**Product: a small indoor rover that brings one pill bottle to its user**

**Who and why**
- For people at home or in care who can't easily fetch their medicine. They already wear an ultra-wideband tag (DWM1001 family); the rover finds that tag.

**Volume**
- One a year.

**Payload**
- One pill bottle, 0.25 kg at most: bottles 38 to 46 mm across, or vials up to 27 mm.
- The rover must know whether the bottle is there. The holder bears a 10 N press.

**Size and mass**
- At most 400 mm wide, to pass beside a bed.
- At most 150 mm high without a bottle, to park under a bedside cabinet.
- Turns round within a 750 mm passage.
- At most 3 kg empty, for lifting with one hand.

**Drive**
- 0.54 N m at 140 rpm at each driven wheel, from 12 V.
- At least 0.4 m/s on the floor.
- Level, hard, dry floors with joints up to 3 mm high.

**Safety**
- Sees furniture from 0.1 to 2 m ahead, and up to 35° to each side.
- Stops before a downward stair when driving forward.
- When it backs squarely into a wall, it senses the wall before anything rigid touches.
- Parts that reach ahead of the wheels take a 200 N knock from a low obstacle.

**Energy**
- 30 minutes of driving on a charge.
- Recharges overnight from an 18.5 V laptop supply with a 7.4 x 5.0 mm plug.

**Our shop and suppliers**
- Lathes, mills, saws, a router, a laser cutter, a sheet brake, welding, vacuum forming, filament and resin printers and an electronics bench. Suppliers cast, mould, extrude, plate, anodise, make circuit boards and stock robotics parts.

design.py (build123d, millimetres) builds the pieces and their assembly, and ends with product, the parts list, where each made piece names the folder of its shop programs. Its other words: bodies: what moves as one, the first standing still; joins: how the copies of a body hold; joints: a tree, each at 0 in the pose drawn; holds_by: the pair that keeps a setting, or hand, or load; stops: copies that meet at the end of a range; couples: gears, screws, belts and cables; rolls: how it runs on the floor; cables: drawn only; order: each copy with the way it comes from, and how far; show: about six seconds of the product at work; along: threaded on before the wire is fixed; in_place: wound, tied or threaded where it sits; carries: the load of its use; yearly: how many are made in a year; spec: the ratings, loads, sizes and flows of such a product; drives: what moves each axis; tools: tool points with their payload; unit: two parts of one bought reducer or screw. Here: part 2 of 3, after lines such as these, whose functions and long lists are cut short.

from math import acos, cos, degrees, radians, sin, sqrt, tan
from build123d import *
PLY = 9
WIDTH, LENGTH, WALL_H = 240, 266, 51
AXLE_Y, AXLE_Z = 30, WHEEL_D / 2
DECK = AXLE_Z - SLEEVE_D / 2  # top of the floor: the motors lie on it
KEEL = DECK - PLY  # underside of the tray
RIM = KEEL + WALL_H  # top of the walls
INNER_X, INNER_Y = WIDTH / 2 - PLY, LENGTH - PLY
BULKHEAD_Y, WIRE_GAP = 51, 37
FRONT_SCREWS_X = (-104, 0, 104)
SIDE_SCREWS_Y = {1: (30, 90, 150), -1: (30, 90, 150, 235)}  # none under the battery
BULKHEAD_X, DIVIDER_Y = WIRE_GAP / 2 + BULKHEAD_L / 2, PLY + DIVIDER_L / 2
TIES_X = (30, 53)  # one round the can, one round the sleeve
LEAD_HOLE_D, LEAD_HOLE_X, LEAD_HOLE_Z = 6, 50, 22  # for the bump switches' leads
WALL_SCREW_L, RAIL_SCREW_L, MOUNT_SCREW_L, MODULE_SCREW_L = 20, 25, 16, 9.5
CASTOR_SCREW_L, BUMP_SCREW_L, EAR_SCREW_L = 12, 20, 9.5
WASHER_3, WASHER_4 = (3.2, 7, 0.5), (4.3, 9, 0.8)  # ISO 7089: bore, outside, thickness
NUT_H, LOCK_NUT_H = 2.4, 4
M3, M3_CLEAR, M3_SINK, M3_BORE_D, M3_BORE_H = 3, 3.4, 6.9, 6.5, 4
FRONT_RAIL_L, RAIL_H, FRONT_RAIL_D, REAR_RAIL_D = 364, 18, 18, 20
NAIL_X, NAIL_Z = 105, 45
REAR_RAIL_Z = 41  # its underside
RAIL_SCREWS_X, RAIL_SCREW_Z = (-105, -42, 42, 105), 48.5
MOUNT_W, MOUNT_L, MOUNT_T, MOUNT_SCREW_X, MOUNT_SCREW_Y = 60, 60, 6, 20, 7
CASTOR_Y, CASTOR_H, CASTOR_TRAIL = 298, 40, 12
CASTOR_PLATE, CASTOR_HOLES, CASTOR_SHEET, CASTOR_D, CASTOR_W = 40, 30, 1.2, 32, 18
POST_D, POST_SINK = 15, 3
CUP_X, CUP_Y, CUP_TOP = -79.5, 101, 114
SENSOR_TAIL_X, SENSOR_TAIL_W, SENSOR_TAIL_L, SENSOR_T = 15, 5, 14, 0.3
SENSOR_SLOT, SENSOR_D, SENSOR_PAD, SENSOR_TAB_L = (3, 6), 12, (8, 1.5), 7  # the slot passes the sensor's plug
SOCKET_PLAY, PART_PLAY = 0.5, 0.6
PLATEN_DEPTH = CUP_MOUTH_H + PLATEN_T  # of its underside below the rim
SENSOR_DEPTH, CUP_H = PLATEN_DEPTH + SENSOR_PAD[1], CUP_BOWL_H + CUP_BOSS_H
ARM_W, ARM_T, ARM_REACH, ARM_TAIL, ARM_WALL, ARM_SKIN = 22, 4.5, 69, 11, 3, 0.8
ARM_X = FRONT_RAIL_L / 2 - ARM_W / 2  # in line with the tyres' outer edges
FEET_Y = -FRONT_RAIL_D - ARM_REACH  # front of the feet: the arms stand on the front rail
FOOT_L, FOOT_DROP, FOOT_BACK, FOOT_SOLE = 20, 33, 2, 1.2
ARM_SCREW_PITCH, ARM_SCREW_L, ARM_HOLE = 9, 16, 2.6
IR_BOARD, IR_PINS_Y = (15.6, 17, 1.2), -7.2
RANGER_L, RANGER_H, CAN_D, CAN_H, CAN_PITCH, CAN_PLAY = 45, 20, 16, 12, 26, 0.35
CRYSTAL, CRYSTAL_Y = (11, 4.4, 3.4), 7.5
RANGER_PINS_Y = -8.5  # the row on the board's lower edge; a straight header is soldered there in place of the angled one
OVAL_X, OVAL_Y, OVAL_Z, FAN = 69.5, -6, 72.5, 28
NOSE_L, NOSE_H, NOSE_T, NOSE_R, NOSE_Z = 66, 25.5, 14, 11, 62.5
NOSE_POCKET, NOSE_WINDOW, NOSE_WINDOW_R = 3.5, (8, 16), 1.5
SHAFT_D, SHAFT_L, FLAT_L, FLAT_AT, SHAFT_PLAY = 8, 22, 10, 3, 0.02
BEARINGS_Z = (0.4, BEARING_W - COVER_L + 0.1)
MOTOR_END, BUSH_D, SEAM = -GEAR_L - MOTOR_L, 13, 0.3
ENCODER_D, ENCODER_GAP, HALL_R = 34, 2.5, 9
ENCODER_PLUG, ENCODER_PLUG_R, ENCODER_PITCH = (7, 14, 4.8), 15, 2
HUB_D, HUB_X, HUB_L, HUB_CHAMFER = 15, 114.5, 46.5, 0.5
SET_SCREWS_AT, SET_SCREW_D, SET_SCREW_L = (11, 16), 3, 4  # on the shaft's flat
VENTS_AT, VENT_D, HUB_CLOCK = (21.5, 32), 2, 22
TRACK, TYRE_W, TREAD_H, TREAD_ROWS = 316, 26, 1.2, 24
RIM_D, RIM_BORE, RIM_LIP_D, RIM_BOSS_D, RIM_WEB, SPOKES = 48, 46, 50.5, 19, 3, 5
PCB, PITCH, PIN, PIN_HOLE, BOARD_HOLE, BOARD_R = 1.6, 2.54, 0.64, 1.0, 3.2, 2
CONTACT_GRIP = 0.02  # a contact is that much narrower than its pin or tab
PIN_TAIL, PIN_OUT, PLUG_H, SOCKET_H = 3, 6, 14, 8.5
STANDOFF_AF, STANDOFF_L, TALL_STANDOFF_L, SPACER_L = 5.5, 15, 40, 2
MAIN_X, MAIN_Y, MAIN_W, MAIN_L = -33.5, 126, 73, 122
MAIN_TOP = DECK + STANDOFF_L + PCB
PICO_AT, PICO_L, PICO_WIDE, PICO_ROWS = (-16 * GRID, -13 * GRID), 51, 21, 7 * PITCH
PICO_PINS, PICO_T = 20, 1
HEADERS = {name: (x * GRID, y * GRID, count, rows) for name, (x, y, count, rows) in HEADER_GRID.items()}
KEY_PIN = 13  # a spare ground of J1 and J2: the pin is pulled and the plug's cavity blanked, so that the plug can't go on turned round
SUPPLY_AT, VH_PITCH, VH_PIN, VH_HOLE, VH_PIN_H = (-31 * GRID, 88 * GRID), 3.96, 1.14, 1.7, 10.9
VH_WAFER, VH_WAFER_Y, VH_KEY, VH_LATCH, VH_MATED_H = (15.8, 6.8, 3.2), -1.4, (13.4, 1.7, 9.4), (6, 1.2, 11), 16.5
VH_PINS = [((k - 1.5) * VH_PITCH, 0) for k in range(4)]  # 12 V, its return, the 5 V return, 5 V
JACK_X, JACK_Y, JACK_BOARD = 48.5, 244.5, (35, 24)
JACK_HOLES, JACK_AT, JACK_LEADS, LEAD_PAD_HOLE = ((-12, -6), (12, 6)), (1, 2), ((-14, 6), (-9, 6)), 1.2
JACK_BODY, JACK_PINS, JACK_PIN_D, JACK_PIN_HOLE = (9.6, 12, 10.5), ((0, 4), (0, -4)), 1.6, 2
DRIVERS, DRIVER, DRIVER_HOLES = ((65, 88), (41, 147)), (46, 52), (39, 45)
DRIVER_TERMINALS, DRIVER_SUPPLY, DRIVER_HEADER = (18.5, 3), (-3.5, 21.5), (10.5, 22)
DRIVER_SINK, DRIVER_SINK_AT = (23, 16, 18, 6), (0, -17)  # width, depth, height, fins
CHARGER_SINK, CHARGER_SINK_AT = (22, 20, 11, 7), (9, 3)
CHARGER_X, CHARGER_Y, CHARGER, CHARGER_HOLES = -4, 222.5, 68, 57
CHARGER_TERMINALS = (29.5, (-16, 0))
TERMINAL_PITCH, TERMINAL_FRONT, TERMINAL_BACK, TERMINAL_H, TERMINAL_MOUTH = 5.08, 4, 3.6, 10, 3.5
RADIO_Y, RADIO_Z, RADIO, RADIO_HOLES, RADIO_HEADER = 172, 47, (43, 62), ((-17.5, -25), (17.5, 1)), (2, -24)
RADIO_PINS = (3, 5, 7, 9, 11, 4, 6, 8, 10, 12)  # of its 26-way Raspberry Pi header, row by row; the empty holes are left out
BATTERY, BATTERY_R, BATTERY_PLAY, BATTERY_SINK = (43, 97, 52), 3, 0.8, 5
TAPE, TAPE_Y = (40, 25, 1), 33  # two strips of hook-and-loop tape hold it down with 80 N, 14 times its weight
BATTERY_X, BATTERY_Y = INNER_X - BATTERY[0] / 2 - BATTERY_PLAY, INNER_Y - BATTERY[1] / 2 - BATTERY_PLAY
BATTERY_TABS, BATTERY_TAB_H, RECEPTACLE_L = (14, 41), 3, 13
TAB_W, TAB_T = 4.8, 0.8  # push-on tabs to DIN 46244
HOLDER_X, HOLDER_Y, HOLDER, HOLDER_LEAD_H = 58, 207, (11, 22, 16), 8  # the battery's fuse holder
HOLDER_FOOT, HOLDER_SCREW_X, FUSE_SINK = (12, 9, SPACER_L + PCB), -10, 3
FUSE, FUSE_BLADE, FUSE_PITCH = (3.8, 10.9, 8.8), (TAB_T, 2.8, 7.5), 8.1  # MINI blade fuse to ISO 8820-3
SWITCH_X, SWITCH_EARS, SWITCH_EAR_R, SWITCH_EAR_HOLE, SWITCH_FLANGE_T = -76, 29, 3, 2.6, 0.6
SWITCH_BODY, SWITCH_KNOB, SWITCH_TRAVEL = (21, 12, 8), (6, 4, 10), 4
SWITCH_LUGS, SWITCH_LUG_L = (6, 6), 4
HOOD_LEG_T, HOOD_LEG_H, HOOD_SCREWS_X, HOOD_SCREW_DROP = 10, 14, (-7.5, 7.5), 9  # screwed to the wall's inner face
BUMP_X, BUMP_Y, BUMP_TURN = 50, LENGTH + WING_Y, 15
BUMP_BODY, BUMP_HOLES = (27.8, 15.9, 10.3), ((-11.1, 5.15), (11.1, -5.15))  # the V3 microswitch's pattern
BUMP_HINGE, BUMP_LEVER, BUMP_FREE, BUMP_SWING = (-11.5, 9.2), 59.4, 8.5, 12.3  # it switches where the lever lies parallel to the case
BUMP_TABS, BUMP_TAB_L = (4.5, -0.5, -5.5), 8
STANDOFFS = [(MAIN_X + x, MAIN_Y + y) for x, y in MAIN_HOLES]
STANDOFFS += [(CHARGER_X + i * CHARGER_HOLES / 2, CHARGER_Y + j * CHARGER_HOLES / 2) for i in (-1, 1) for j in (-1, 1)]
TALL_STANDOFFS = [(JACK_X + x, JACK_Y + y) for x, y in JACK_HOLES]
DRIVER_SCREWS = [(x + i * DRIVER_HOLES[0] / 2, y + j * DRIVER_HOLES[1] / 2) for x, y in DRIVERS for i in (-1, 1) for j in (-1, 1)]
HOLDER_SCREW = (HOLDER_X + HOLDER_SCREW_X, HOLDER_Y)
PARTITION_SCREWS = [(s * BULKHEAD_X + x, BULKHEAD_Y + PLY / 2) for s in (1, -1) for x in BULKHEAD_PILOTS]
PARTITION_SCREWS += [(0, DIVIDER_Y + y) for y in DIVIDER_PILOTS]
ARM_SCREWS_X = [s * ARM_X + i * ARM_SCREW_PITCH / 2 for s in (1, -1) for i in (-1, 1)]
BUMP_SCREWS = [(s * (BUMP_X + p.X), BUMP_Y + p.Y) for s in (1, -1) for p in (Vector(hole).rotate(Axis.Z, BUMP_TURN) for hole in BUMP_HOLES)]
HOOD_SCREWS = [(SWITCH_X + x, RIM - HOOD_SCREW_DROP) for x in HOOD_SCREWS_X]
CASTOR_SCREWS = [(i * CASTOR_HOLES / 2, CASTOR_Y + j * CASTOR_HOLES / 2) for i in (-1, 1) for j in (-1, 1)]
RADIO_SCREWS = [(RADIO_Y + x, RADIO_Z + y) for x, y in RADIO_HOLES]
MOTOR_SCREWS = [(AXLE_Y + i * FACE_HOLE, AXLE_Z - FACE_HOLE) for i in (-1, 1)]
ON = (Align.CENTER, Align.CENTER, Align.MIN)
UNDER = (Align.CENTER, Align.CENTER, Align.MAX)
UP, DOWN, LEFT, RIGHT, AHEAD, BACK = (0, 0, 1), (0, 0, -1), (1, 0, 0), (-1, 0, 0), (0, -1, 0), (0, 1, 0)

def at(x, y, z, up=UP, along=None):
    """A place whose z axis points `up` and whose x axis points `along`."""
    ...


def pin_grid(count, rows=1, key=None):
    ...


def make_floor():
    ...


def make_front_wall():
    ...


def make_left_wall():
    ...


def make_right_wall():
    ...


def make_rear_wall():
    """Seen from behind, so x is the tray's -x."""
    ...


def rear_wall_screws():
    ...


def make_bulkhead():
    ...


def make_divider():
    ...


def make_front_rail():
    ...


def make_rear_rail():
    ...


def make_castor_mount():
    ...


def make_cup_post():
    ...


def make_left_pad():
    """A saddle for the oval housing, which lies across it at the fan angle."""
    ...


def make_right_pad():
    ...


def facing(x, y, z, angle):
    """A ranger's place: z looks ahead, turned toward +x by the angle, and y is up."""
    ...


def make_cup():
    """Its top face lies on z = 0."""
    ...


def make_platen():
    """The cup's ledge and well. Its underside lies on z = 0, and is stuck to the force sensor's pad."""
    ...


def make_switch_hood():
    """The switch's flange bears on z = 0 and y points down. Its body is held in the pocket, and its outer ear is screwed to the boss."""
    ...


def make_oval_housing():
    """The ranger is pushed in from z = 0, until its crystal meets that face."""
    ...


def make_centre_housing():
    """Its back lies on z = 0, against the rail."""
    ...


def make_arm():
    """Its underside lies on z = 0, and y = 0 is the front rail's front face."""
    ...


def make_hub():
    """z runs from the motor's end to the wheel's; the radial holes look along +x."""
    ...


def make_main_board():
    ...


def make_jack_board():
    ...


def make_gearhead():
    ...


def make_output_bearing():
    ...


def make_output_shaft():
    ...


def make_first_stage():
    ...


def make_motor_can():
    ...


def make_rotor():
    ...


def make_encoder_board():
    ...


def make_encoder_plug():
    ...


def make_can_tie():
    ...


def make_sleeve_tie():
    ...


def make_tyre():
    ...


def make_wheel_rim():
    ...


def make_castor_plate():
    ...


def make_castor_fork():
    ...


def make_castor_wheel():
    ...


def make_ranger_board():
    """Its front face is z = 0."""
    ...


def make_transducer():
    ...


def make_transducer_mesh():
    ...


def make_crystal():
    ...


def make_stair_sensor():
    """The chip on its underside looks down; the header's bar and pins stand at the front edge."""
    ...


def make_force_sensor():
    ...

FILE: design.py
def make_bump_switch():
    length, high, thick = BUMP_BODY
    with BuildPart() as body:
        Box(*BUMP_BODY, align=ON)
        fillet(body.edges().filter_by(Axis.Z), 1)
        with Locations(*[(*BUMP_HINGE, z) for z in (1.2, thick - 1.2)]):  # ears for the lever's pin
            Box(3, 3, 2.4)
        with Locations((*BUMP_HINGE, thick / 2)):
            Cylinder(0.8, thick - 2, mode=Mode.SUBTRACT)
        with Locations(*BUMP_HOLES):
            Hole(3.1 / 2)
        with Locations(*[(length / 2 + BUMP_TAB_L / 2, y, thick / 2) for y in BUMP_TABS]):  # closed, open and common tabs
            Box(BUMP_TAB_L, 0.5, TAB_W)
        with Locations((-5, high / 2, thick / 2)):  # the plunger's opening
            Box(3.4, 6, 4.6, mode=Mode.SUBTRACT)
    return body.part


def make_bump_lever():
    with BuildPart() as lever:
        with Locations(Location((*BUMP_HINGE, BUMP_BODY[2] / 2), (0, 0, BUMP_FREE))):
            Cylinder(0.7, BUMP_BODY[2] - 2.2)
            with Locations((BUMP_LEVER / 2, 0.65, 0)):
                Box(BUMP_LEVER, 0.5, 4.3)
            with Locations((6.4, -1.1, 0)):
                Box(2, 3.6, 4)
    return lever.part


# ================================================================ Plugs and modules
def pin_strip(count, rows, tail=PIN_TAIL, key=None):
    """A 2.54 mm header that stands on z = 0."""
    with BuildPart() as strip:
        Box(count * PITCH, rows * PITCH, PITCH, align=ON)
        with Locations(*[(x, y, -tail) for x, y in pin_grid(count, rows, key)]):
            Box(PIN, PIN, tail + PITCH + PIN_OUT, align=ON)
    return strip.part


def jumper_plug(count, rows=1, key=None):
    """A 2.54 mm crimp housing; it stands on its header's bar, in the header's coordinates."""
    pins = pin_grid(count, rows, key)
    with BuildPart() as plug:
        with Locations((0, 0, PITCH)):
            Box(count * PITCH - 0.04, rows * PITCH - 0.04, PLUG_H, align=ON)
            with Locations(*pins):
                Box(PIN, PIN - CONTACT_GRIP, PIN_OUT + 1, align=ON, mode=Mode.SUBTRACT)
                with Locations((0, 0, PLUG_H)):
                    Box(1.8, 1.8, 3, align=UNDER, mode=Mode.SUBTRACT)
            with Locations(*[(x, -rows * PITCH / 2, 5) for x, y in pins[:count]]):  # windows of the contacts' latches
                Box(1.3, 0.8, 1.6, mode=Mode.SUBTRACT)
    return plug.part


def make_supply_header():
    """The wall behind its pins lets the plug in one way only."""
    with BuildPart() as header:
        with Locations((0, VH_WAFER_Y, 0)):
            Box(*VH_WAFER, align=ON)
        with Locations((0, VH_WAFER_Y + VH_WAFER[1] / 2, 0)):
            Box(*VH_KEY, align=(Align.CENTER, Align.MIN, Align.MIN))
        with Locations(*[(x, y, -PIN_TAIL) for x, y in VH_PINS]):
            Box(VH_PIN, VH_PIN, PIN_TAIL + VH_PIN_H, align=ON)
    return header.part


def make_supply_plug():
    # In its header's coordinates. The latch reaches over the header's wall; its barb is left out
    back, reach = VH_WAFER_Y + VH_WAFER[1] / 2, VH_KEY[1] + 0.1
    with BuildPart() as plug:
        with Locations((0, VH_WAFER_Y, VH_WAFER[2])):
            Box(VH_WAFER[0], VH_WAFER[1] - 0.2, VH_MATED_H - VH_WAFER[2], align=ON)
        with Locations((0, back + reach, VH_MATED_H)):
            Box(*VH_LATCH, align=(Align.CENTER, Align.MIN, Align.MAX))
        with Locations((0, back + reach, VH_KEY[2] + 1)):  # the latch's root
            Box(VH_LATCH[0], reach + 0.1, 1.2, align=(Align.CENTER, Align.MAX, Align.MIN))
        with Locations(*VH_PINS):
            Box(VH_PIN, VH_PIN - CONTACT_GRIP, VH_PIN_H + 1, align=ON, mode=Mode.SUBTRACT)
            with Locations((0, 0, VH_MATED_H)):
                Box(3, 3, 4, align=UNDER, mode=Mode.SUBTRACT)
    return plug.part


def terminal_block(poles):
    """5.08 mm screw terminals; the wires come in from -y."""
    with BuildPart() as block:
        with BuildSketch(Plane.YZ):
            Polygon((-TERMINAL_FRONT, 0), (TERMINAL_BACK, 0), (TERMINAL_BACK, 6.4), (TERMINAL_BACK - 0.4, TERMINAL_H),
                    (1.4 - TERMINAL_FRONT, TERMINAL_H), (-TERMINAL_FRONT, 6.4), align=None)
        extrude(amount=poles * TERMINAL_PITCH / 2, both=True)
        with GridLocations(TERMINAL_PITCH, 1, poles, 1):
            with Locations((0, -TERMINAL_FRONT, TERMINAL_MOUTH)):
                Box(3.4, 10, 3.6, mode=Mode.SUBTRACT)
            with Locations((0, 0, TERMINAL_H)):  # the screw's head and its slot
                Cylinder(1.9, 1.6, align=UNDER, mode=Mode.SUBTRACT)
                Box(3.6, 0.6, 2.4, align=UNDER, mode=Mode.SUBTRACT)
    return block.part


def heat_sink(width, depth, height, fins):
    with BuildPart() as sink:
        Box(width, depth, height, align=ON)
        with Locations((0, -2, 0)), GridLocations((width - 1.2) / (fins - 1), 1, fins - 1, 1):
            Box((width - 1.2) / (fins - 1) - 1.2, depth, height, align=ON, mode=Mode.SUBTRACT)
    return sink.part


def make_driver_board():
    with BuildPart() as board:
        with BuildSketch():
            RectangleRounded(*DRIVER, BOARD_R)
            with GridLocations(*DRIVER_HOLES, 2, 2):
                Circle(BOARD_HOLE / 2, mode=Mode.SUBTRACT)
        extrude(amount=PCB)
        with Locations((0, 0, PCB)):
            with Locations((0, -6.75)):  # L298N, upright against the heat sink
                Box(20, 4.5, 17, align=ON)
            with Locations((0, 10)), GridLocations(12, 1, 2, 1):  # capacitors
                Cylinder(4, 10, align=ON)
            with Locations((0, -11)), GridLocations(35, 3.4, 2, 4):  # freewheeling diodes
                Box(5, 2.6, 2, align=ON)
            with Locations(DRIVER_HEADER):
                add(pin_strip(4, 1, 0))
    return board.part


def make_charger_board():
    with BuildPart() as board:
        with BuildSketch():
            RectangleRounded(CHARGER, CHARGER, BOARD_R)
            with GridLocations(CHARGER_HOLES, CHARGER_HOLES, 2, 2):
                Circle(BOARD_HOLE / 2, mode=Mode.SUBTRACT)
        extrude(amount=PCB)
        with Locations((0, 0, PCB)):
            with Locations((-12, -18), (10, -18)):  # chokes of the charger and the 5 V converter
                Box(12, 12, 6, align=ON)
            with Locations((-15, -3), (-15, 7), (18, 22)):  # capacitors
                Cylinder(4, 10, align=ON)
            with Locations((-6, 20)):  # voltage selector
                Box(14, 7, 5, align=ON)
            with Locations((5, 26.5)):  # USB outlet
                Box(13, 14, 6, align=ON)
    return board.part


def make_radio_board():
    with BuildPart() as board:
        with BuildSketch():
            RectangleRounded(*RADIO, BOARD_R)
            with Locations(*RADIO_HOLES):
                Circle(BOARD_HOLE / 2, mode=Mode.SUBTRACT)
            with Locations(RADIO_HEADER), Locations(*pin_grid(5, 2)):
                Circle(PIN_HOLE / 2, mode=Mode.SUBTRACT)
        extrude(amount=PCB)
        with Locations((0, 0, PCB)):
            with Locations((0, 18)):  # the module, with its antenna at the top
                Box(19, 26, 1, align=ON)
            with Locations((0, 13)):
                Box(17, 14, 2.6, align=ON)
            with Locations((-5, -8)):
                Box(7, 7, 1, align=ON)
            with Locations((-18.5, -8)):  # USB socket
                Box(6, 7.5, 2.6, align=ON)
    return board.part


def make_pico():
    with BuildPart() as board:
        Box(PICO_L, PICO_WIDE, PICO_T, align=ON)
        with GridLocations(PITCH, PICO_ROWS, PICO_PINS, 2):
            Hole(PIN_HOLE / 2)
        with GridLocations(47, 11.4, 2, 2):
            Hole(1.05)
        with GridLocations(PITCH, PICO_WIDE, PICO_PINS, 2):  # castellated pads
            Hole(0.5)
        with Locations((-1, 0, PICO_T)):  # RP2040
            Box(7, 7, 0.9, align=ON)
        with Locations((-13.5, -3.2, PICO_T)):  # boot button
            Box(4.2, 3.2, 2.4, align=ON)
    return board.part


def make_pico_shield():
    with BuildPart() as shield:
        with Locations((12, 0, PICO_T)):
            Box(10.5, 12, 1.7, align=ON)
    return shield.part


def make_pico_usb():
    with BuildPart() as socket:
        with Locations((1.7 - PICO_L / 2, 0, PICO_T)):
            Box(5.6, 7.6, 2.7, align=ON)
            with Locations((-1, 0, 0.4)):
                Box(4.5, 6.9, 1.9, align=ON, mode=Mode.SUBTRACT)
    return socket.part


def make_pico_socket():
    with BuildPart() as socket:
        Box(PICO_PINS * PITCH, PITCH, SOCKET_H, align=ON)
        with Locations(*pin_grid(PICO_PINS)):
            Box(PIN, PIN, PIN_TAIL, align=UNDER)
            with Locations((0, 0, SOCKET_H)):
                Box(PIN, PIN - CONTACT_GRIP, PIN_OUT + 0.5, align=UNDER, mode=Mode.SUBTRACT)
    return socket.part


def make_jack():
    with BuildPart() as jack:
        Box(*JACK_BODY, align=ON)
        with Locations((0, 0, JACK_BODY[2])):  # for a 7.4 x 5.0 laptop plug
            Cylinder(7.55 / 2, 9, align=UNDER, mode=Mode.SUBTRACT)
        Cylinder(4.9 / 2, JACK_BODY[2] - 1, align=ON)
        with Locations((0, 0, JACK_BODY[2])):
            Hole(0.5, 7)
        with Locations(*JACK_PINS):
            Cylinder(JACK_PIN_D / 2, PIN_TAIL, align=UNDER)
    return jack.part


def make_battery():
    width, length, high = BATTERY
    with BuildPart() as battery:
        with BuildSketch():
            RectangleRounded(width, length, BATTERY_R)
        extrude(amount=high)
        with BuildSketch(Plane.XY.offset(high - 11)):  # the lid's seam
            RectangleRounded(width, length, BATTERY_R)
            RectangleRounded(width - 0.8, length - 0.8, BATTERY_R, mode=Mode.SUBTRACT)
        extrude(amount=0.6, mode=Mode.SUBTRACT)
        with Locations((0, -6, high)):  # the cover over the valves
            Box(width - 14, length - 24, 0.3, align=UNDER, mode=Mode.SUBTRACT)
        with Locations((0, BATTERY_TABS[1], high)), GridLocations(2 * BATTERY_TABS[0], 1, 2, 1):
            with Locations((0, 5, 0)):
                Box(TAB_W, 1, BATTERY_TAB_H + TAB_T / 2, align=ON)
            with Locations((0, 1, BATTERY_TAB_H)):
                Box(TAB_W, 9, TAB_T)
    return battery.part


def make_tape():
    with BuildPart() as tape:
        Box(*TAPE, align=ON)
    return tape.part


def make_receptacle():
    """An insulated push-on terminal round a 4.8 mm tab; its wire leaves toward -y."""
    with BuildPart() as sleeve:
        with BuildSketch(Plane.XZ.offset(-4)):
            RectangleRounded(8.5, 4.4, 1.5)
        extrude(amount=10)
        with Locations(at(0, -RECEPTACLE_L, 0, BACK)):
            Cylinder(2, 7, align=ON)
        with Locations((0, 0.25, 0)):
            Box(TAB_W, 7.5, TAB_T - CONTACT_GRIP, mode=Mode.SUBTRACT)
    return sleeve.part


def make_fuse_holder():
    """Its two leads leave by the ends, and the fuse goes in from above."""
    with BuildPart() as holder:
        with BuildSketch():
            RectangleRounded(*HOLDER[:2], 2)
        extrude(amount=HOLDER[2])
        with Locations((HOLDER_SCREW_X, 0)):
            Box(*HOLDER_FOOT, align=ON)
            Hole(BOARD_HOLE / 2)
        with Locations((0, 0, HOLDER[2])):
            Box(FUSE[0] + PART_PLAY, FUSE[1] + PART_PLAY, FUSE_SINK, align=UNDER, mode=Mode.SUBTRACT)
        with Locations((0, 0, HOLDER[2] - FUSE_SINK)), GridLocations(1, FUSE_PITCH, 1, 2):
            Box(FUSE_BLADE[0] - CONTACT_GRIP, FUSE_BLADE[1], FUSE_BLADE[2] + PART_PLAY, align=UNDER, mode=Mode.SUBTRACT)
    return holder.part


def make_fuse():
    with BuildPart() as fuse:
        Box(*FUSE, align=ON)
        with GridLocations(1, FUSE_PITCH, 1, 2):
            Box(*FUSE_BLADE, align=UNDER)
    return fuse.part


def make_power_switch():
    with BuildPart() as switch:
        Box(*SWITCH_BODY, align=UNDER)
        with BuildSketch():
            Rectangle(*SWITCH_BODY[:2])
            with GridLocations(SWITCH_EARS, 1, 2, 1):
                Circle(SWITCH_EAR_R)
            make_hull()
            with GridLocations(SWITCH_EARS, 1, 2, 1):
                Circle(SWITCH_EAR_HOLE / 2, mode=Mode.SUBTRACT)
        extrude(amount=SWITCH_FLANGE_T)
        Box(SWITCH_KNOB[0] + SWITCH_TRAVEL, SWITCH_KNOB[1] + 0.2, 4, mode=Mode.SUBTRACT)
        with Locations((0, 0, -1)):
            Box(16, 7, 3, align=UNDER, mode=Mode.SUBTRACT)
        with Locations((0, 0, -SWITCH_BODY[2])), GridLocations(*SWITCH_LUGS, 3, 2):
            Box(0.5, 2, SWITCH_LUG_L, align=UNDER)
    return switch.part


def make_power_slider():
    with BuildPart() as slider:
        with Locations((SWITCH_TRAVEL / 2, 0, -1.05)):
            Box(11, 6.9, 2.9, align=UNDER)
            Box(*SWITCH_KNOB[:2], SWITCH_KNOB[2] + 1.05, align=ON)
        with Locations((SWITCH_TRAVEL / 2, 0, SWITCH_KNOB[2])), GridLocations(1.5, 1, 3, 1):
            Box(0.6, SWITCH_KNOB[1], 0.8, mode=Mode.SUBTRACT)
    return slider.part


# ================================================================ Fasteners: the head bears on z = 0, the shank points to -z
def screw(d, length, head_d, head_h, sunk=False, point=0):
    """A pan or countersunk head with a cross recess; a point for wood."""
    r, top = d / 2, 0 if sunk else head_h
    tip = [(0, -length), (0.1 * r, -length), (r, point - length)] if point else [(0, -length), (0.76 * r, -length), (r, 0.12 * d - length)]
    head = [(r, -head_h), (head_d / 2, 0)] if sunk else [(r, 0), (head_d / 2, 0), (head_d / 2, 0.45 * head_h), (0.3 * head_d, head_h)]
    with BuildPart() as part:
        with BuildSketch(Plane.XZ):
            Polygon(*tip, *head, (0, top), align=None)
        revolve(axis=Axis.Z)
        with Locations((0, 0, top)), PolarLocations(0, 2, 0, 180):
            Box(0.5 * head_d, 0.2 * d, 0.45 * head_h, align=UNDER, mode=Mode.SUBTRACT)
    return part.part


def wood_screw(d, length):
    return screw(d, length, 2 * d, d / 2, sunk=True, point=1.2 * d)


def tapping_screw(d, length):
    return screw(d, length, 1.9 * d, 0.83 * d, point=0.8 * d)


def make_set_screw():
    with BuildPart() as part:
        Cylinder(SET_SCREW_D / 2, SET_SCREW_L, align=UNDER)
        chamfer(part.edges().sort_by(Axis.Z)[0], 0.35)
        with BuildSketch():
            RegularPolygon(0.75, 6, major_radius=False)
        extrude(amount=-1.5, mode=Mode.SUBTRACT)
    return part.part


def hexagon_sleeve(length):
    """An M3 nut or standoff; a long standoff's two blind threads are drawn as one bore"""
    with BuildPart() as part:
        with BuildSketch():
            RegularPolygon(STANDOFF_AF / 2, 6, major_radius=False)
            Circle(M3 / 2, mode=Mode.SUBTRACT)
        extrude(amount=length)
    return part.part


def make_lock_nut():
    with BuildPart() as part:
        add(hexagon_sleeve(NUT_H))
        with Locations((0, 0, NUT_H)):  # the collar with its nylon ring
            Cone(2.6, 2.2, LOCK_NUT_H - NUT_H, align=ON)
        Hole(M3 / 2)
    return part.part


def washer(bore, outside, thickness):
    with BuildPart() as part:
        Cylinder(outside / 2, thickness, align=ON)
        Hole(bore / 2)
    return part.part


def make_spacer():
    with BuildPart() as part:
        Cylinder(3, SPACER_L, align=ON)
        Hole(BOARD_HOLE / 2)
    return part.part


def make_nail():
    with BuildPart() as part:
        with BuildSketch(Plane.XZ):
            Polygon((0, -24.4), (0.7, -22.2), (0.7, 0), (1.6, 0.2), (1.6, 0.6), (0, 0.6), align=None)
        revolve(axis=Axis.Z)
    return part.part


# ================================================================ Places; where there are two, the left one comes first
SIDES = (1, -1)
HUB_WAY = (0, -cos(radians(HUB_CLOCK)), sin(radians(HUB_CLOCK)))


def on_axle(side, x, along=HUB_WAY):
    return at(side * x, AXLE_Y, AXLE_Z, (side, 0, 0), along)


MOTORS = [on_axle(1, INNER_X, UP), on_axle(-1, INNER_X, BACK)]  # the leads leave upward and backward
OVALS = [facing(s * OVAL_X, OVAL_Y, OVAL_Z, s * FAN) for s in SIDES]
NOSE = facing(0, -FRONT_RAIL_D, NOSE_Z, 0)
RANGERS = [OVALS[0], NOSE * Pos(0, 0, NOSE_POCKET), OVALS[1]]
RANGER_HEADERS = [place * at(0, RANGER_PINS_Y, -PCB, DOWN) for place in RANGERS]
STAIR_SENSORS = [at(s * ARM_X, IR_BOARD[1] / 2 + PART_PLAY + FEET_Y, RIM - FOOT_DROP + FOOT_SOLE) for s in SIDES]
STAIR_HEADERS = [place * Pos(0, IR_PINS_Y, IR_BOARD[2]) for place in STAIR_SENSORS]
MAIN = at(MAIN_X, MAIN_Y, MAIN_TOP - PCB)
J = {name: MAIN * Pos(x, y, PCB) for name, (x, y, count, rows) in HEADERS.items()}
PICO_SOCKETS = [MAIN * Pos(PICO_AT[0], PICO_AT[1] + s * PICO_ROWS / 2, PCB) for s in SIDES]
PICO = MAIN * at(*PICO_AT, PCB + SOCKET_H + PITCH, UP, RIGHT)  # its USB socket looks toward the drivers
SUPPLY = MAIN * Pos(*SUPPLY_AT, PCB)
JACK_PCB = at(JACK_X, JACK_Y, DECK + TALL_STANDOFF_L)
DRIVER_PCBS = [at(x, y, DECK + SPACER_L) for x, y in DRIVERS]
DRIVER_INS = [place * Pos(*DRIVER_HEADER, PCB) for place in DRIVER_PCBS]
DRIVER_OUTS = [[place * at(s * DRIVER_TERMINALS[0], DRIVER_TERMINALS[1], PCB, UP, (0, s, 0)) for s in SIDES] for place in DRIVER_PCBS]
DRIVER_FEEDS = [place * at(*DRIVER_SUPPLY, PCB, UP, RIGHT) for place in DRIVER_PCBS]
CHARGER_PCB = at(CHARGER_X, CHARGER_Y, DECK + STANDOFF_L)
CHARGER_BATTERY, CHARGER_IN, CHARGER_12V, CHARGER_5V = [
    CHARGER_PCB * at(s * CHARGER_TERMINALS[0], y, PCB, UP, (0, s, 0)) for s in SIDES for y in CHARGER_TERMINALS[1]]
RADIO_PCB = at(SPACER_L - INNER_X, RADIO_Y, RADIO_Z, LEFT)
RADIO_IN = RADIO_PCB * Pos(*RADIO_HEADER, PCB)
TAPES = [at(BATTERY_X, BATTERY_Y + s * TAPE_Y, DECK - BATTERY_SINK) for s in SIDES]
BATTERY_AT = at(BATTERY_X, BATTERY_Y, DECK - BATTERY_SINK + 2 * TAPE[2])
RECEPTACLES = [BATTERY_AT * Pos(s * BATTERY_TABS[0], BATTERY_TABS[1], BATTERY[2] + BATTERY_TAB_H) for s in SIDES]  # minus, plus
HOLDER_AT = at(HOLDER_X, HOLDER_Y, DECK)
SWITCH_POINT = (SWITCH_X, LENGTH - SWITCH_FLANGE_T, RIM + SWITCH_BODY[1] / 2)
SWITCH_AT = at(*SWITCH_POINT, BACK)
BUMPS = [place * Rot(0, 0, BUMP_TURN) for place in (at(BUMP_X, BUMP_Y, CASTOR_H - BUMP_BODY[2]), at(-BUMP_X, BUMP_Y, CASTOR_H, DOWN, RIGHT))]
BUMP_PIVOTS = [tuple((place * Pos(*BUMP_HINGE, BUMP_BODY[2] / 2)).position) for place in BUMPS]
CASTOR = at(0, CASTOR_Y, CASTOR_H)
SENSOR_AT = at(CUP_X, CUP_Y, CUP_TOP - SENSOR_DEPTH)

if __name__ == "__main__":
    bulkhead, arm, oval, hub, tyre, rim = make_bulkhead(), make_arm(), make_oval_housing(), make_hub(), make_tyre(), make_wheel_rim()
    gearhead, bearing, shaft, stage = make_gearhead(), make_output_bearing(), make_output_shaft(), make_first_stage()
    can, rotor, encoder, encoder_plug = make_motor_can(), make_rotor(), make_encoder_board(), make_encoder_plug()
    can_tie, sleeve_tie, set_screw, spacer, nail = make_can_tie(), make_sleeve_tie(), make_set_screw(), make_spacer(), make_nail()
    ranger, transducer, mesh, crystal, stair = make_ranger_board(), make_transducer(), make_transducer_mesh(), make_crystal(), make_stair_sensor()
    bump, lever, driver, driver_sink = make_bump_switch(), make_bump_lever(), make_driver_board(), heat_sink(*DRIVER_SINK)
    two_poles, three_poles = terminal_block(2), terminal_block(3)
    socket, pico_pins, receptacle = make_pico_socket(), pin_strip(PICO_PINS, 1, PICO_T + 0.8), make_receptacle()
    header = {size: pin_strip(*size) for size in ((2, 1), (4, 1), (6, 1), (4, 2), (5, 2))}
    plug = {size: jumper_plug(*size) for size in ((1, 1), *header)}
    motor_header, motor_plug = pin_strip(7, 2, key=KEY_PIN), jumper_plug(7, 2, key=KEY_PIN)
    wall_screw, rail_screw, mount_screw = wood_screw(2, WALL_SCREW_L), wood_screw(3, RAIL_SCREW_L), wood_screw(3, MOUNT_SCREW_L)
    arm_screw, module_screw, tape = tapping_screw(2.2, ARM_SCREW_L), tapping_screw(2.9, MODULE_SCREW_L), make_tape()
    board_screw, motor_screw, wheel_screw = screw(3, 10, 5.6, 2.4), screw(3, 16, 5.6, 2.4), screw(4, 12, 8, 3.1)
    castor_screw, radio_screw, bump_screw = (screw(3, length, 6.7, 1.86, sunk=True) for length in (CASTOR_SCREW_L, 16, BUMP_SCREW_L))
    nut, lock_nut = hexagon_sleeve(NUT_H), make_lock_nut()
    motor_washer, wheel_washer = washer(*WASHER_3), washer(*WASHER_4)
    standoff, tall_standoff = hexagon_sleeve(STANDOFF_L), hexagon_sleeve(TALL_STANDOFF_L)

    assembly = Compound(children=[
        at(0, 0, KEEL) * make_floor(),  # Floor-1
        at(0, PLY, KEEL, AHEAD) * make_front_wall(),  # Front wall-1

        at(0, INNER_Y, KEEL, BACK, RIGHT) * make_rear_wall(),  # Rear wall-1
        at(INNER_X, 0, KEEL, LEFT, BACK) * make_left_wall(),  # Left wall-1
        at(-INNER_X, 0, KEEL, RIGHT, AHEAD) * make_right_wall(),  # Right wall-1
        *[at(s * BULKHEAD_X, BULKHEAD_Y + PLY / 2, DECK) * bulkhead for s in SIDES],  # Bulkhead
        at(0, DIVIDER_Y, DECK, UP, BACK) * make_divider(),  # Divider-1
        at(0, 0, RIM) * make_front_rail(),  # Front rail-1
        at(0, LENGTH, REAR_RAIL_Z) * make_rear_rail(),  # Rear rail-1
        at(0, LENGTH, CASTOR_H) * make_castor_mount(),  # Castor mount-1
        at(CUP_X, CUP_Y, DECK - POST_SINK) * make_cup_post(),  # Cup post-1
        at(OVAL_X, OVAL_Y, RIM) * make_left_pad(),  # Left pad-1
        at(-OVAL_X, OVAL_Y, RIM) * make_right_pad(),  # Right pad-1
        *[at(x, 0, KEEL + PLY / 2, AHEAD) * wall_screw for x in FRONT_SCREWS_X],  # Front screw
        *[at(-x, LENGTH, KEEL + y, BACK) * wall_screw for x, y in rear_wall_screws()],  # Rear screw
        *[at(WIDTH / 2, y, KEEL + PLY / 2, LEFT) * wall_screw for y in SIDE_SCREWS_Y[1]],  # Left screw
        *[at(-WIDTH / 2, y, KEEL + PLY / 2, RIGHT) * wall_screw for y in SIDE_SCREWS_Y[-1]],  # Right screw
        *[at(x, y, KEEL, DOWN) * wall_screw for x, y in PARTITION_SCREWS],  # Partition screw
        at(CUP_X, CUP_Y, KEEL, DOWN) * wood_screw(3, RAIL_SCREW_L),  # Post screw-1
        *[at(x, INNER_Y, RAIL_SCREW_Z, AHEAD) * rail_screw for x in RAIL_SCREWS_X],  # Rail screw
        *[at(s * MOUNT_SCREW_X, LENGTH + MOUNT_SCREW_Y, CASTOR_H, DOWN) * mount_screw for s in SIDES],  # Mount screw
        *[at(s * NAIL_X, -FRONT_RAIL_D, NAIL_Z, AHEAD) * nail for s in SIDES],  # Nail

        *[place * gearhead for place in MOTORS],  # Gearhead
        *[place * Pos(0, 0, z) * bearing for place in MOTORS for z in BEARINGS_Z],  # Output bearing
        *[on_axle(s, INNER_X) * shaft for s in SIDES],  # Output shaft
        *[place * stage for place in MOTORS],  # First stage
        *[place * can for place in MOTORS],  # Motor can
        *[place * rotor for place in MOTORS],  # Motor rotor
        *[place * encoder for place in MOTORS],  # Encoder board
        *[place * encoder_plug for place in MOTORS],  # Encoder plug
        *[at(s * WIDTH / 2, y, z, (s, 0, 0)) * motor_washer for s in SIDES for y, z in MOTOR_SCREWS],  # Motor washer
        *[at(s * (WIDTH / 2 + WASHER_3[2]), y, z, (s, 0, 0)) * motor_screw for s in SIDES for y, z in MOTOR_SCREWS],  # Motor screw
        *[at(s * TIES_X[0], AXLE_Y, AXLE_Z) * can_tie for s in SIDES],  # Can tie
        *[at(s * TIES_X[1], AXLE_Y, AXLE_Z) * sleeve_tie for s in SIDES],  # Sleeve tie
        *[on_axle(s, HUB_X) * hub for s in SIDES],  # Hub
        *[on_axle(s, HUB_X) * at(FLAT_AT + SET_SCREW_L, 0, z, LEFT) * set_screw for s in SIDES for z in SET_SCREWS_AT],  # Set screw
        *[on_axle(s, TRACK / 2) * rim for s in SIDES],  # Wheel rim
        *[at(s * TRACK / 2, AXLE_Y, AXLE_Z, RIGHT, HUB_WAY) * tyre for s in SIDES],  # Tyre
        *[on_axle(s, HUB_X + HUB_L + RIM_WEB) * wheel_washer for s in SIDES],  # Wheel washer
        *[on_axle(s, HUB_X + HUB_L + RIM_WEB + WASHER_4[2]) * wheel_screw for s in SIDES],  # Wheel screw

        CASTOR * make_castor_plate(),  # Castor plate-1
        CASTOR * make_castor_fork(),  # Castor fork-1
        CASTOR * make_castor_wheel(),  # Castor wheel-1
        *[at(x, y, CASTOR_H + MOUNT_T) * castor_screw for x, y in CASTOR_SCREWS],  # Castor screw
        *[at(x, y, CASTOR_H - CASTOR_SHEET, DOWN) * lock_nut for x, y in CASTOR_SCREWS],  # Castor nut
        *[place * bump for place in BUMPS],  # Bump switch
        *[place * lever for place in BUMPS],  # Bump lever
        *[at(x, y, CASTOR_H + MOUNT_T) * bump_screw for x, y in BUMP_SCREWS],  # Bump screw
        *[at(x, y, CASTOR_H - BUMP_BODY[2], DOWN) * nut for x, y in BUMP_SCREWS],  # Bump nut

        *[place * Pos(0, 0, CRYSTAL[2]) * oval for place in OVALS],  # Oval housing
        NOSE * make_centre_housing(),  # Centre housing-1
        *[place * ranger for place in RANGERS],  # Ranger board
        *[place * Pos(s * CAN_PITCH / 2, 0, 0) * transducer for place in RANGERS for s in SIDES],  # Ranger transducer
        *[place * Pos(s * CAN_PITCH / 2, 0, 0) * mesh for place in RANGERS for s in SIDES],  # Ranger mesh
        *[place * crystal for place in RANGERS],  # Ranger crystal
        *[place * header[4, 1] for place in RANGER_HEADERS],  # Ranger header
        *[at(s * ARM_X, -FRONT_RAIL_D, RIM) * arm for s in SIDES],  # Sensor arm
        *[at(x, PLY / 2 - FRONT_RAIL_D, RIM + ARM_T) * arm_screw for x in ARM_SCREWS_X],  # Arm screw
        *[place * stair for place in STAIR_SENSORS],  # Stair sensor
        at(CUP_X, CUP_Y, CUP_TOP) * make_cup(),  # Cup-1
        SENSOR_AT * make_force_sensor(),  # Force sensor-1
        at(CUP_X, CUP_Y, CUP_TOP - PLATEN_DEPTH) * make_platen(),  # Platen-1

        *[at(x, y, DECK) * standoff for x, y in STANDOFFS],  # Standoff
        *[at(x, y, DECK) * tall_standoff for x, y in TALL_STANDOFFS],  # Tall standoff
        *[at(x, y, KEEL + M3_BORE_H, DOWN) * board_screw for x, y in STANDOFFS + TALL_STANDOFFS],  # Standoff screw
        *[at(x, y, MAIN_TOP) * board_screw for x, y in STANDOFFS],  # Board screw
        *[at(x, y, DECK + TALL_STANDOFF_L + PCB) * board_screw for x, y in TALL_STANDOFFS],  # Board screw
        MAIN * make_main_board(),  # Main board-1
        *[J[name] * motor_header for name in ("J1", "J2")],  # Motor header
        *[J[name] * header[6, 1] for name in ("J13", "J14")],  # Six pin header
        *[J[name] * header[4, 1] for name in ("J15", "J16", "J17")],  # Four pin header
        *[J[name] * header[2, 1] for name in ("J10", "J11", "J12")],  # Two pin header
        J["J8"] * header[4, 2],  # Eight pin header-1
        RADIO_IN * header[5, 2],  # Ten pin header-1
        SUPPLY * make_supply_header(),  # Supply header-1
        *[place * socket for place in PICO_SOCKETS],  # Pico socket
        PICO * make_pico(),  # Pico W-1
        PICO * make_pico_shield(),  # Pico radio can-1
        PICO * make_pico_usb(),  # Pico USB socket-1
        *[PICO * at(0, -s * PICO_ROWS / 2, 0, DOWN) * pico_pins for s in SIDES],  # Pico pin strip
        JACK_PCB * make_jack_board(),  # Jack board-1
        JACK_PCB * Pos(*JACK_AT, PCB) * make_jack(),  # Charging jack-1
        *[place * driver for place in DRIVER_PCBS],  # Motor driver
        *[place * Pos(*DRIVER_SINK_AT, PCB) * driver_sink for place in DRIVER_PCBS],  # Driver heat sink
        *[place * two_poles for pair in DRIVER_OUTS for place in pair],  # Driver motor terminal
        *[place * three_poles for place in DRIVER_FEEDS],  # Driver supply terminal
        *[at(x, y, DECK) * spacer for x, y in DRIVER_SCREWS],  # Spacer
        *[RADIO_PCB * Pos(x, y, -SPACER_L) * spacer for x, y in RADIO_HOLES],  # Spacer
        *[at(x, y, DECK + SPACER_L + PCB) * module_screw for x, y in (*DRIVER_SCREWS, HOLDER_SCREW)],  # Module screw
        *[at(-WIDTH / 2, y, z, RIGHT) * radio_screw for y, z in RADIO_SCREWS],  # Radio screw
        *[RADIO_PCB * Pos(x, y, PCB) * nut for x, y in RADIO_HOLES],  # Radio nut
        CHARGER_PCB * make_charger_board(),  # Charge module-1
        CHARGER_PCB * Pos(*CHARGER_SINK_AT, PCB) * heat_sink(*CHARGER_SINK),  # Charger heat sink-1
        *[place * terminal_block(2) for place in (CHARGER_BATTERY, CHARGER_IN, CHARGER_12V, CHARGER_5V)],  # Charger terminal
        RADIO_PCB * make_radio_board(),  # Radio board-1
        *[place * tape for place in TAPES],  # Hook tape
        *[place * Pos(0, 0, TAPE[2]) * tape for place in TAPES],  # Loop tape
        BATTERY_AT * make_battery(),  # Battery-1
        RECEPTACLES[0] * receptacle,  # Minus receptacle-1
        RECEPTACLES[1] * make_receptacle(),  # Plus receptacle-1
        HOLDER_AT * make_fuse_holder(),  # Fuse holder-1
        HOLDER_AT * Pos(0, 0, HOLDER[2] - FUSE_SINK) * make_fuse(),  # Battery fuse-1
        SWITCH_AT * make_power_switch(),  # Power switch-1
        SWITCH_AT * make_power_slider(),  # Power slider-1
        SWITCH_AT * make_switch_hood(),  # Switch hood-1
        SWITCH_AT * Pos(-SWITCH_EARS / 2, 0, SWITCH_FLANGE_T) * tapping_screw(2.2, EAR_SCREW_L),  # Ear screw-1
        *[at(x, INNER_Y - HOOD_LEG_T, z, AHEAD) * mount_screw for x, z in HOOD_SCREWS],  # Hood screw

        *[J[name] * motor_plug for name in ("J1", "J2")],  # Motor plug
        *[J[name] * plug[6, 1] for name in ("J13", "J14")],  # Six way plug
        *[place * plug[4, 1] for place in (J["J15"], J["J16"], J["J17"], *RANGER_HEADERS, *DRIVER_INS)],  # Four way plug
        *[place * Pos(PITCH, 0, 0) * plug[4, 1] for place in STAIR_HEADERS],  # Four way plug
        *[place * Pos(-2.5 * PITCH, 0, 0) * plug[1, 1] for place in STAIR_HEADERS],  # One way plug
        *[J[name] * plug[2, 1] for name in ("J10", "J11", "J12")],  # Two way plug
        J["J8"] * plug[4, 2],  # Eight way plug-1
        RADIO_IN * plug[5, 2],  # Ten way plug-1
        SUPPLY * make_supply_plug(),  # Supply plug-1
    ])


# ================================================================ Wiring
# An end is a place whose z axis points out along the wire. The loose loops over the boards run in bundles
BLUE, BLACK, RED, GREEN, YELLOW, WHITE, ORANGE, GREY = (f"{colour} plastic" for colour in (
    "#16357f", "#111216", "#a3202a", "#1c8a6e", "#e0b020", "#e8e8e4", "#e8845a", "#aeb6c2"))
SIGNAL_D, POWER_D, RIBBON_D, LEAD_OUT = 1.3, 1.6, 1.2, 3


def mouths(header, count, rows=1, pins=None):
    """The wires' ends in the plug on a header, for the pins named, counted from 1."""
    grid = pin_grid(count, rows)
    return [header * Pos(*grid[pin - 1], PITCH + PLUG_H - 1) for pin in pins or range(1, len(grid) + 1)]


def clamps(block, poles=2, beside=0):
    return [block * at((k - (poles - 1) / 2) * TERMINAL_PITCH + beside, -1, TERMINAL_MOUTH, AHEAD) for k in range(poles)]


def harness(starts, ends, colours, d, way):
    """Wires side by side. Each row of the way: a point of the bundle's middle, and the step from one wire to the next."""
    wires = []
    for k, (start, end, colour) in enumerate(zip(starts, ends, colours)):
        first, last = Plane(start), Plane(end)
        points = [first.origin + first.z_dir * LEAD_OUT, *(Vector(row[:3]) + Vector(row[3:] or (0, 0, 0)) * (k - (len(starts) - 1) / 2) for row in way),
                  last.origin + last.z_dir * LEAD_OUT]
        headings = [((b - a).normalized() + (c - b).normalized()).normalized() for a, b, c in zip(points, points[1:], points[2:])]
        through = zip([first.origin, *points, last.origin], [first.z_dir] * 2 + headings + [-last.z_dir] * 2)
        wires.append({"d": d, "finish": colour, "through": [["frame", [round(v, 2) for v in p], [round(v, 3) for v in h]] for p, h in through]})
    return wires


def through_arm(side, step):
    """Up the foot, back along the channel and out of the window."""
    x, z = side * ARM_X, RIM + ARM_T / 2
    return [(x + 0.3, -85.2, z - 7.2, 2.7, 0, 0), (x + 0.3, -82.6, z - 2.2, 2.65, 0, 0), (x + 0.3, -76.5, z - 0.1, 2.6, 0, 0),
            (x + 0.2, -68, z, 2.5, 0, 0), (x - step, -54, z, 1.8, 0, 0),
            (x, -42, z, 1.7, 0, 0), (x, -36, z, 1.7, 0, 0), (x, -28, z + 4, 1.7, 0, 0)]


# Encoder plug, from pin 1: motor plus and minus, ground, 5 V, A, B
ENCODER_LEADS = [[place * at(ENCODER_PLUG_R + ENCODER_PLUG[0] / 2 - 1, (k - 2.5) * ENCODER_PITCH,
                             MOTOR_END - ENCODER_GAP - PCB - ENCODER_PLUG[2] / 2, LEFT) for k in range(6)] for place in MOTORS]
STAIR_PINS, STAIR_COLOURS = (1, 3, 4, 5, 6), (BLUE, BLUE, BLUE, BLACK, BLUE)  # enable, data, clock, ground, 5 V
RANGER_PINS, RIBBON = (4, 3, 2, 1), (RED, GREY, GREY, GREY)  # ground, echo, trigger, 5 V, at both ends
CONTROL_PINS, DRIVER_PINS = (1, 8, 2, 9), (4, 2, 3, 1)  # direction and speed for both channels; the board links 1 to 8 and 2 to 9
RADIO_WIRES = ({1: 5, 2: 3, 3: 8, 4: 10}, {5: 12, 6: 4, 8: 6})  # J8's pin and the radio's: clock, data, transmit, receive; reset, 5 V, ground
SUPPLY_LEADS = [SUPPLY * Pos(x, y, VH_MATED_H - 1) for x, y in VH_PINS]
HOLDER_LEADS = [HOLDER_AT * at(0, s * HOLDER[1] / 2, HOLDER_LEAD_H, (0, s, 0)) for s in SIDES]
# The switch's lugs: the middle ones are fed, and the ones at +x carry the rails on
LUGS = {(i, j): SWITCH_AT * at(i * SWITCH_LUGS[0] + j * 1.05, j * SWITCH_LUGS[1] / 2, -SWITCH_BODY[2] - SWITCH_LUG_L + 2.5, DOWN)
        for i in (0, 1) for j in SIDES}
BUMP_LEADS = [[place * at(BUMP_BODY[0] / 2 + BUMP_TAB_L - 2, y, (BUMP_BODY[2] - s * TAB_W) / 2, (0, 0, -s)) for y in BUMP_TABS[1:]]
              for s, place in zip(SIDES, BUMPS)]


def bump_way(side):
    """Forward under the wing and the rail, and in through the rear wall's hole."""
    x = side * LEAD_HOLE_X
    return [(side * 68, 303, 22.5, side * 1.4, -2.4, 1), (side * 61, 292, LEAD_HOLE_Z, side * 1.4, -0.9, 0),
            (side * 52.5, 277, LEAD_HOLE_Z, side * 1.5, -0.6, 0), *[(x, y, LEAD_HOLE_Z, side * 1.6, 0, 0) for y in (267.5, 262, 255)]]


CABLES = [
    # stair sensors
    *harness(mouths(STAIR_HEADERS[0], 6, pins=STAIR_PINS), mouths(J["J13"], 6, pins=(5, 4, 3, 2, 1)), STAIR_COLOURS, SIGNAL_D, [
        *through_arm(1, 1), (163, -20, 66, 0.9, 1.4, 0), (146, -14, 69, 0.5, 1.55, 0), (122, -6, 74, 0.9, 1.1, 0.6),
        (95, 12, 88, 1.4, 0, 0.8), (82, 28, 99, 1, 0, 1.5), (64, 46, 104, 0.5, 0, 2.4),
        (45, 60, 103, 0, 0, 2.6),
        (25, 72, 94, -0.8, 0, 1.8), (6, 80, 78, -1.2, 0, 1.2), (-6, 84, 60, -2, 0, 0.4)]),
    *harness(mouths(STAIR_HEADERS[1], 6, pins=STAIR_PINS), mouths(J["J14"], 6, pins=(6, 4, 3, 2, 1)), STAIR_COLOURS, SIGNAL_D, [
        *through_arm(-1, -1), (-163, -20, 67, 1.1, -1.25, 0), (-146, -8, 77, 1.2, -0.9, -0.5), (-133, 8, 88, 1.3, -0.4, -0.9),
        (-126, 21, 94, 1.2, 0, -1.2), (-116, 40, 95, 0.6, 0, -4),
        (-95, 59, 93, 0, 0.5, -5),
        (-77, 75, 83, -1.2, 0, -3), (-64, 85, 63, -2, 0, -0.8)]),
    # ribbons of the three rangers
    *harness(mouths(RANGER_HEADERS[0], 4, pins=RANGER_PINS), mouths(J["J15"], 4, pins=RANGER_PINS), RIBBON, RIBBON_D, [
        (51, 23, 66, -1, -0.7, -0.2), (24, 46, 74, -0.8, -0.9, -0.2), (5, 62, 82, -0.8, -0.9, -0.2), (-7, 72, 84, -0.6, -1.1, 0),
        (-15, 77, 70, -1, -0.7, 0.2),
        (-20.5, 77, 57, -1.3, 0, 0)]),
    *harness(mouths(RANGER_HEADERS[1], 4, pins=RANGER_PINS), mouths(J["J16"], 4, pins=RANGER_PINS), RIBBON, RIBBON_D, [
        (0, 4, 55.4, -2, 0, 0), (-1, 10, 58, -1.3, 0, 0), (-11, 24, 61, -0.9, -0.8, -0.3), (-31, 40, 63, -0.7, -0.9, -0.5), (-51, 53, 65, -0.5, -0.3, -1.1),
        (-53, 64, 67, -0.3, 0.4, -1.2),
        (-43, 72, 65, -0.7, 0.9, -0.7), (-38, 77, 56, -1.4, 0.3, 0)]),
    *harness(mouths(RANGER_HEADERS[2], 4, pins=RANGER_PINS), mouths(J["J17"], 4, pins=RANGER_PINS), RIBBON, RIBBON_D, [
        (-57, 25, 65, -1, 0, -0.7), (-70, 38, 63, -0.7, -0.9, -0.5), (-87, 53, 66, -0.7, -1, -0.2), (-95, 65, 74, -0.2, -1.2, 0.2),
        (-89, 78, 83, 0.3, -1.1, 0.5),
        (-76, 86, 82, 0.2, -1.2, -0.2), (-63, 93, 70, -0.5, -1.1, 0), (-58, 97, 57, -1.3, 0, 0)]),
    # motors, and the links between each driver's two channels, plus to plus
    *harness(ENCODER_LEADS[0][:2], clamps(DRIVER_OUTS[0][0], beside=-0.8), (YELLOW, WHITE), SIGNAL_D, [
        (14, 36, 63, 0, -1.6, 0.6), (21, 52, 74, 0, -1, -1), (38, 66, 79, 0, -1, -1), (58, 74, 80, 0, -1, -1), (87, 74, 71, 0, -1, -1),
        (110, 62, 61, 1, 1, 0),
        (124, 62, 59, 0, 1.5, 0), (127, 74, 60, -1.5, 0, 0), (116, 86, 61, 0, 1.5, 0), (103, 90, 48, 0, 2, 0), (97, 90, 26, 0, 4.5, 0)]),
    *harness(ENCODER_LEADS[1][:2], clamps(DRIVER_OUTS[1][0], beside=-0.8), (YELLOW, WHITE), SIGNAL_D, [
        (-10, 59, 38, 0, 0, -1.6), (6, 68, 43, 1, -1, 0), (20, 79, 48, 1, -1, 0), (52, 92, 46, 0, -1.6, 0), (73, 102, 47, 1.5, -1, 0),
        (80, 116, 60, 2, 0, 0),
        (78, 129, 72, 2, 0, 0), (88, 141, 64, 1.5, 0, 0), (88, 149, 42, 0, 2, 0), (74, 149, 23, 0, 4.5, 0)]),
    *[wire for (x, y), (near, far) in zip(DRIVERS, DRIVER_OUTS) for wire in harness(
        clamps(near, beside=0.8), clamps(far, beside=-0.8)[::-1], (YELLOW, WHITE), SIGNAL_D, [
            (x + 30, y + 3.8, 28, 0, 5, 0), (x + 21, y + 3.8, 36, 0, 4, 0), (x, y + 3, 37, 0, 2, 0), (x - 21, y + 2.2, 36, 0, 4, 0),
            (x - 30, y + 2.2, 28, 0, 5, 0)])],
    # encoders
    *harness(ENCODER_LEADS[0][2:], mouths(J["J1"], 7, 2, (6, 5, 4, 3)), (BLACK, RED, BLUE, GREEN), SIGNAL_D, [
        (15, 35, 62, 0.5, -1.2, 0.6), (23, 54, 77, 0, -0.6, 1.3), (34, 68, 84, 0, -0.4, 1.4), (47, 81, 79, 1, 0, 1), (55, 92, 65, 1.4, 0, 0),
        (48, 101, 52, 0.6, 1.3, 0),
        (22, 110, 50, 0, 1.4, 0), (-12, 130, 58, 0, 1, 1), (-36, 145, 64, -1, 0, 1), (-43.5, 150, 56, -2.2, 0, 0)]),
    *harness(ENCODER_LEADS[1][2:], mouths(J["J2"], 7, 2, (6, 5, 4, 3)), (BLACK, RED, BLUE, GREEN), SIGNAL_D, [
        (-14.5, 60, 34.5, 0, 0.6, -1.6), (-16, 68, 50, -1, 0.8, -0.6), (-13, 96, 61, -1.4, 0, 0), (-22, 135, 70, -1.4, 0, 0),
        (-37, 157, 69, -1.5, 0, 0.4), (-43.5, 161, 57, -2.2, 0, 0)]),
    # direction and speed of each driver's two channels; its 12 V and ground
    *harness(mouths(J["J1"], 7, 2, CONTROL_PINS), mouths(DRIVER_INS[0], 4, pins=DRIVER_PINS), (GREEN, BLUE, ORANGE, BLUE), SIGNAL_D, [
        (-50, 152, 68, 1.3, 0.6, 0), (-42, 154, 86, 1, 0, -1.2), (-24, 156, 93, 0, 0, -1.8), (3, 154, 87, -0.5, 0, -1.6),
        (30, 146, 74, -0.7, 0, -1.4),
        (58, 130, 62, -1, 0, -1.2), (73, 113, 47, -1.5, 0, -0.5)]),
    *harness(mouths(J["J2"], 7, 2, CONTROL_PINS), mouths(DRIVER_INS[1], 4, pins=DRIVER_PINS), (BLUE, BLUE, BLACK, BLUE), SIGNAL_D, [
        (-47, 164, 64, 1.3, 0.6, 0), (-28, 168, 79, 0.6, 0, -1.8), (-1, 170, 82, 0, 0, -2.2), (28, 171, 72, -1, 0, -1.6),
        (48, 170, 52, -1.6, 0, -0.6)]),
    *harness(mouths(J["J1"], 7, 2, (7, 14)), clamps(DRIVER_FEEDS[0], 3)[:2], (RED, BLACK), POWER_D, [
        (-37, 153, 62, -1, 1.6, 0), (-27, 152, 74, 0, 1.8, 0), (-9, 150, 79, 0, 1.8, 0), (20, 144, 68, 0, 1.8, 0), (50, 131, 53, -1, 1.6, 0),
        (63, 122, 36, -3.6, 0, 0),
        (64, 120.5, 25.5, -5, 0, 0)]),
    *harness(mouths(J["J2"], 7, 2, (7, 14)), clamps(DRIVER_FEEDS[1], 3)[:2], (RED, BLACK), POWER_D, [
        (-35, 165, 60, -1, 1.6, 0), (-20, 168, 70, 0, 1.8, 0), (5, 173, 68, 0, 1.8, 0), (28, 179, 52, -1.2, 1.4, 0), (39, 181, 36, -3.6, 0, 0),
        (40, 179.5, 25.5, -5, 0, 0)]),
    # radio board
    *[wire for row, pins in enumerate(RADIO_WIRES) for wire in harness(
        mouths(J["J8"], 4, 2, pins), mouths(RADIO_IN, 5, 2, [RADIO_PINS.index(pin) + 1 for pin in pins.values()]),
        (BLUE, BLUE, BLUE, BLACK) if row else (BLUE, BLACK, BLUE, BLUE), SIGNAL_D, [
            (-17, 172 + 2 * row, 60, 1.4, 0, 0.5), (-34, 175 + 2 * row, 70, 0.4, 0, 1.4), (-58, 175 + 2 * row, 67, -0.6, 0, 1.4),
            (-75, 174, 50 + 3 * row, 0, 1.5, 0),
            (-76 - 2 * row, 174, 33 + 5 * row, 1, 2, -2)])],
    # force sensor and bump switches
    *harness([SENSOR_AT * at(SENSOR_TAIL_X, s * PITCH / 2, 1 - SENSOR_TAIL_L - SENSOR_TAB_L, DOWN) for s in SIDES],
             mouths(J["J10"], 2), (WHITE, BLACK), SIGNAL_D, [
        (-64.5, 106, 63, 1, -1, -0.6), (-64, 120, 59, 1.5, 0, 0), (-63.5, 135, 60, 1.8, 0, 0)]),
    *harness(BUMP_LEADS[0], mouths(J["J11"], 2), (BLUE, BLACK), SIGNAL_D, [
        *bump_way(1), (47, 232, 20, 1.5, 0, 0), (20, 208, 19, 1, -1, 0), (9, 188, 23, 1.5, 0, 0), (8, 182, 42, 1.5, 0, 0),
        (0, 182, 59, 1, 0, 1), (-13, 183, 60, 0, 0, 1.5)]),
    *harness(BUMP_LEADS[1], mouths(J["J12"], 2), (BLUE, BLACK), SIGNAL_D, [
        *bump_way(-1), (-53, 243, 32, -1.5, 0, 0), (-52, 232, 56, -1.5, 0, 0), (-41, 205, 68, -1.5, 0, 0), (-31, 187, 59, 1, 0, 1)]),
    # jack and battery to the charge module, whose terminals have plus first; the battery's plus passes its fuse
    *harness([JACK_PCB * Pos(x, y, PCB) for x, y in JACK_LEADS], clamps(CHARGER_IN), (ORANGE, GREEN), POWER_D, [
        (38.5, 245, 67, 2, 0, 0), (46.5, 234, 66, 1.8, 0, 0), (50, 225, 52, 0, 2, 0), (43, 222.5, 37, 0, 4, 0)]),
    *harness([RECEPTACLES[0] * at(0, -RECEPTACLE_L, 0, AHEAD)], clamps(CHARGER_BATTERY)[1:], (BLACK,), POWER_D, [
        (99, 223, 65), (82, 216, 65), (60, 212, 62), (43, 209, 42)]),
    *harness([RECEPTACLES[1] * at(0, -RECEPTACLE_L, 0, AHEAD)], HOLDER_LEADS[:1], (BLUE,), POWER_D, [
        (71, 224, 65), (62, 222, 61), (58, 226, 48), (58, 229, 29)]),
    *harness(HOLDER_LEADS[1:], clamps(CHARGER_BATTERY)[:1], (BLUE,), POWER_D, [(53, 185, 25), (45, 191, 31), (39, 201, 33.6)]),
    # both rails through the power switch to J4, and a return for each
    *harness(clamps(CHARGER_12V)[:1], [LUGS[0, -1]], (BLUE,), POWER_D, [(-52, 209.5, 39), (-71, 222, 54), (-77, 241, 64)]),
    *harness(clamps(CHARGER_5V)[:1], [LUGS[0, 1]], (BLUE,), POWER_D, [(-50, 226, 36), (-68, 230, 47), (-74.5, 242, 57.5)]),
    *harness([LUGS[1, -1]], SUPPLY_LEADS[:1], (BLUE,), POWER_D, [(-71, 244, 64.7), (-68, 226, 72), (-62, 202, 73), (-59.3, 186, 61)]),
    *harness([LUGS[1, 1]], SUPPLY_LEADS[3:], (BLUE,), POWER_D, [(-68.8, 244, 58.8), (-63, 226, 67), (-53, 202, 71), (-47.6, 186, 60)]),
    *harness(clamps(CHARGER_12V)[1:], SUPPLY_LEADS[1:2], (BLACK,), POWER_D, [(-48, 203, 38), (-54, 197, 54), (-55.2, 186.5, 58)]),
    *harness(clamps(CHARGER_5V)[1:], SUPPLY_LEADS[2:3], (BLACK,), POWER_D, [(-46, 218, 41), (-50, 204, 60), (-51.2, 187, 60)]),
]
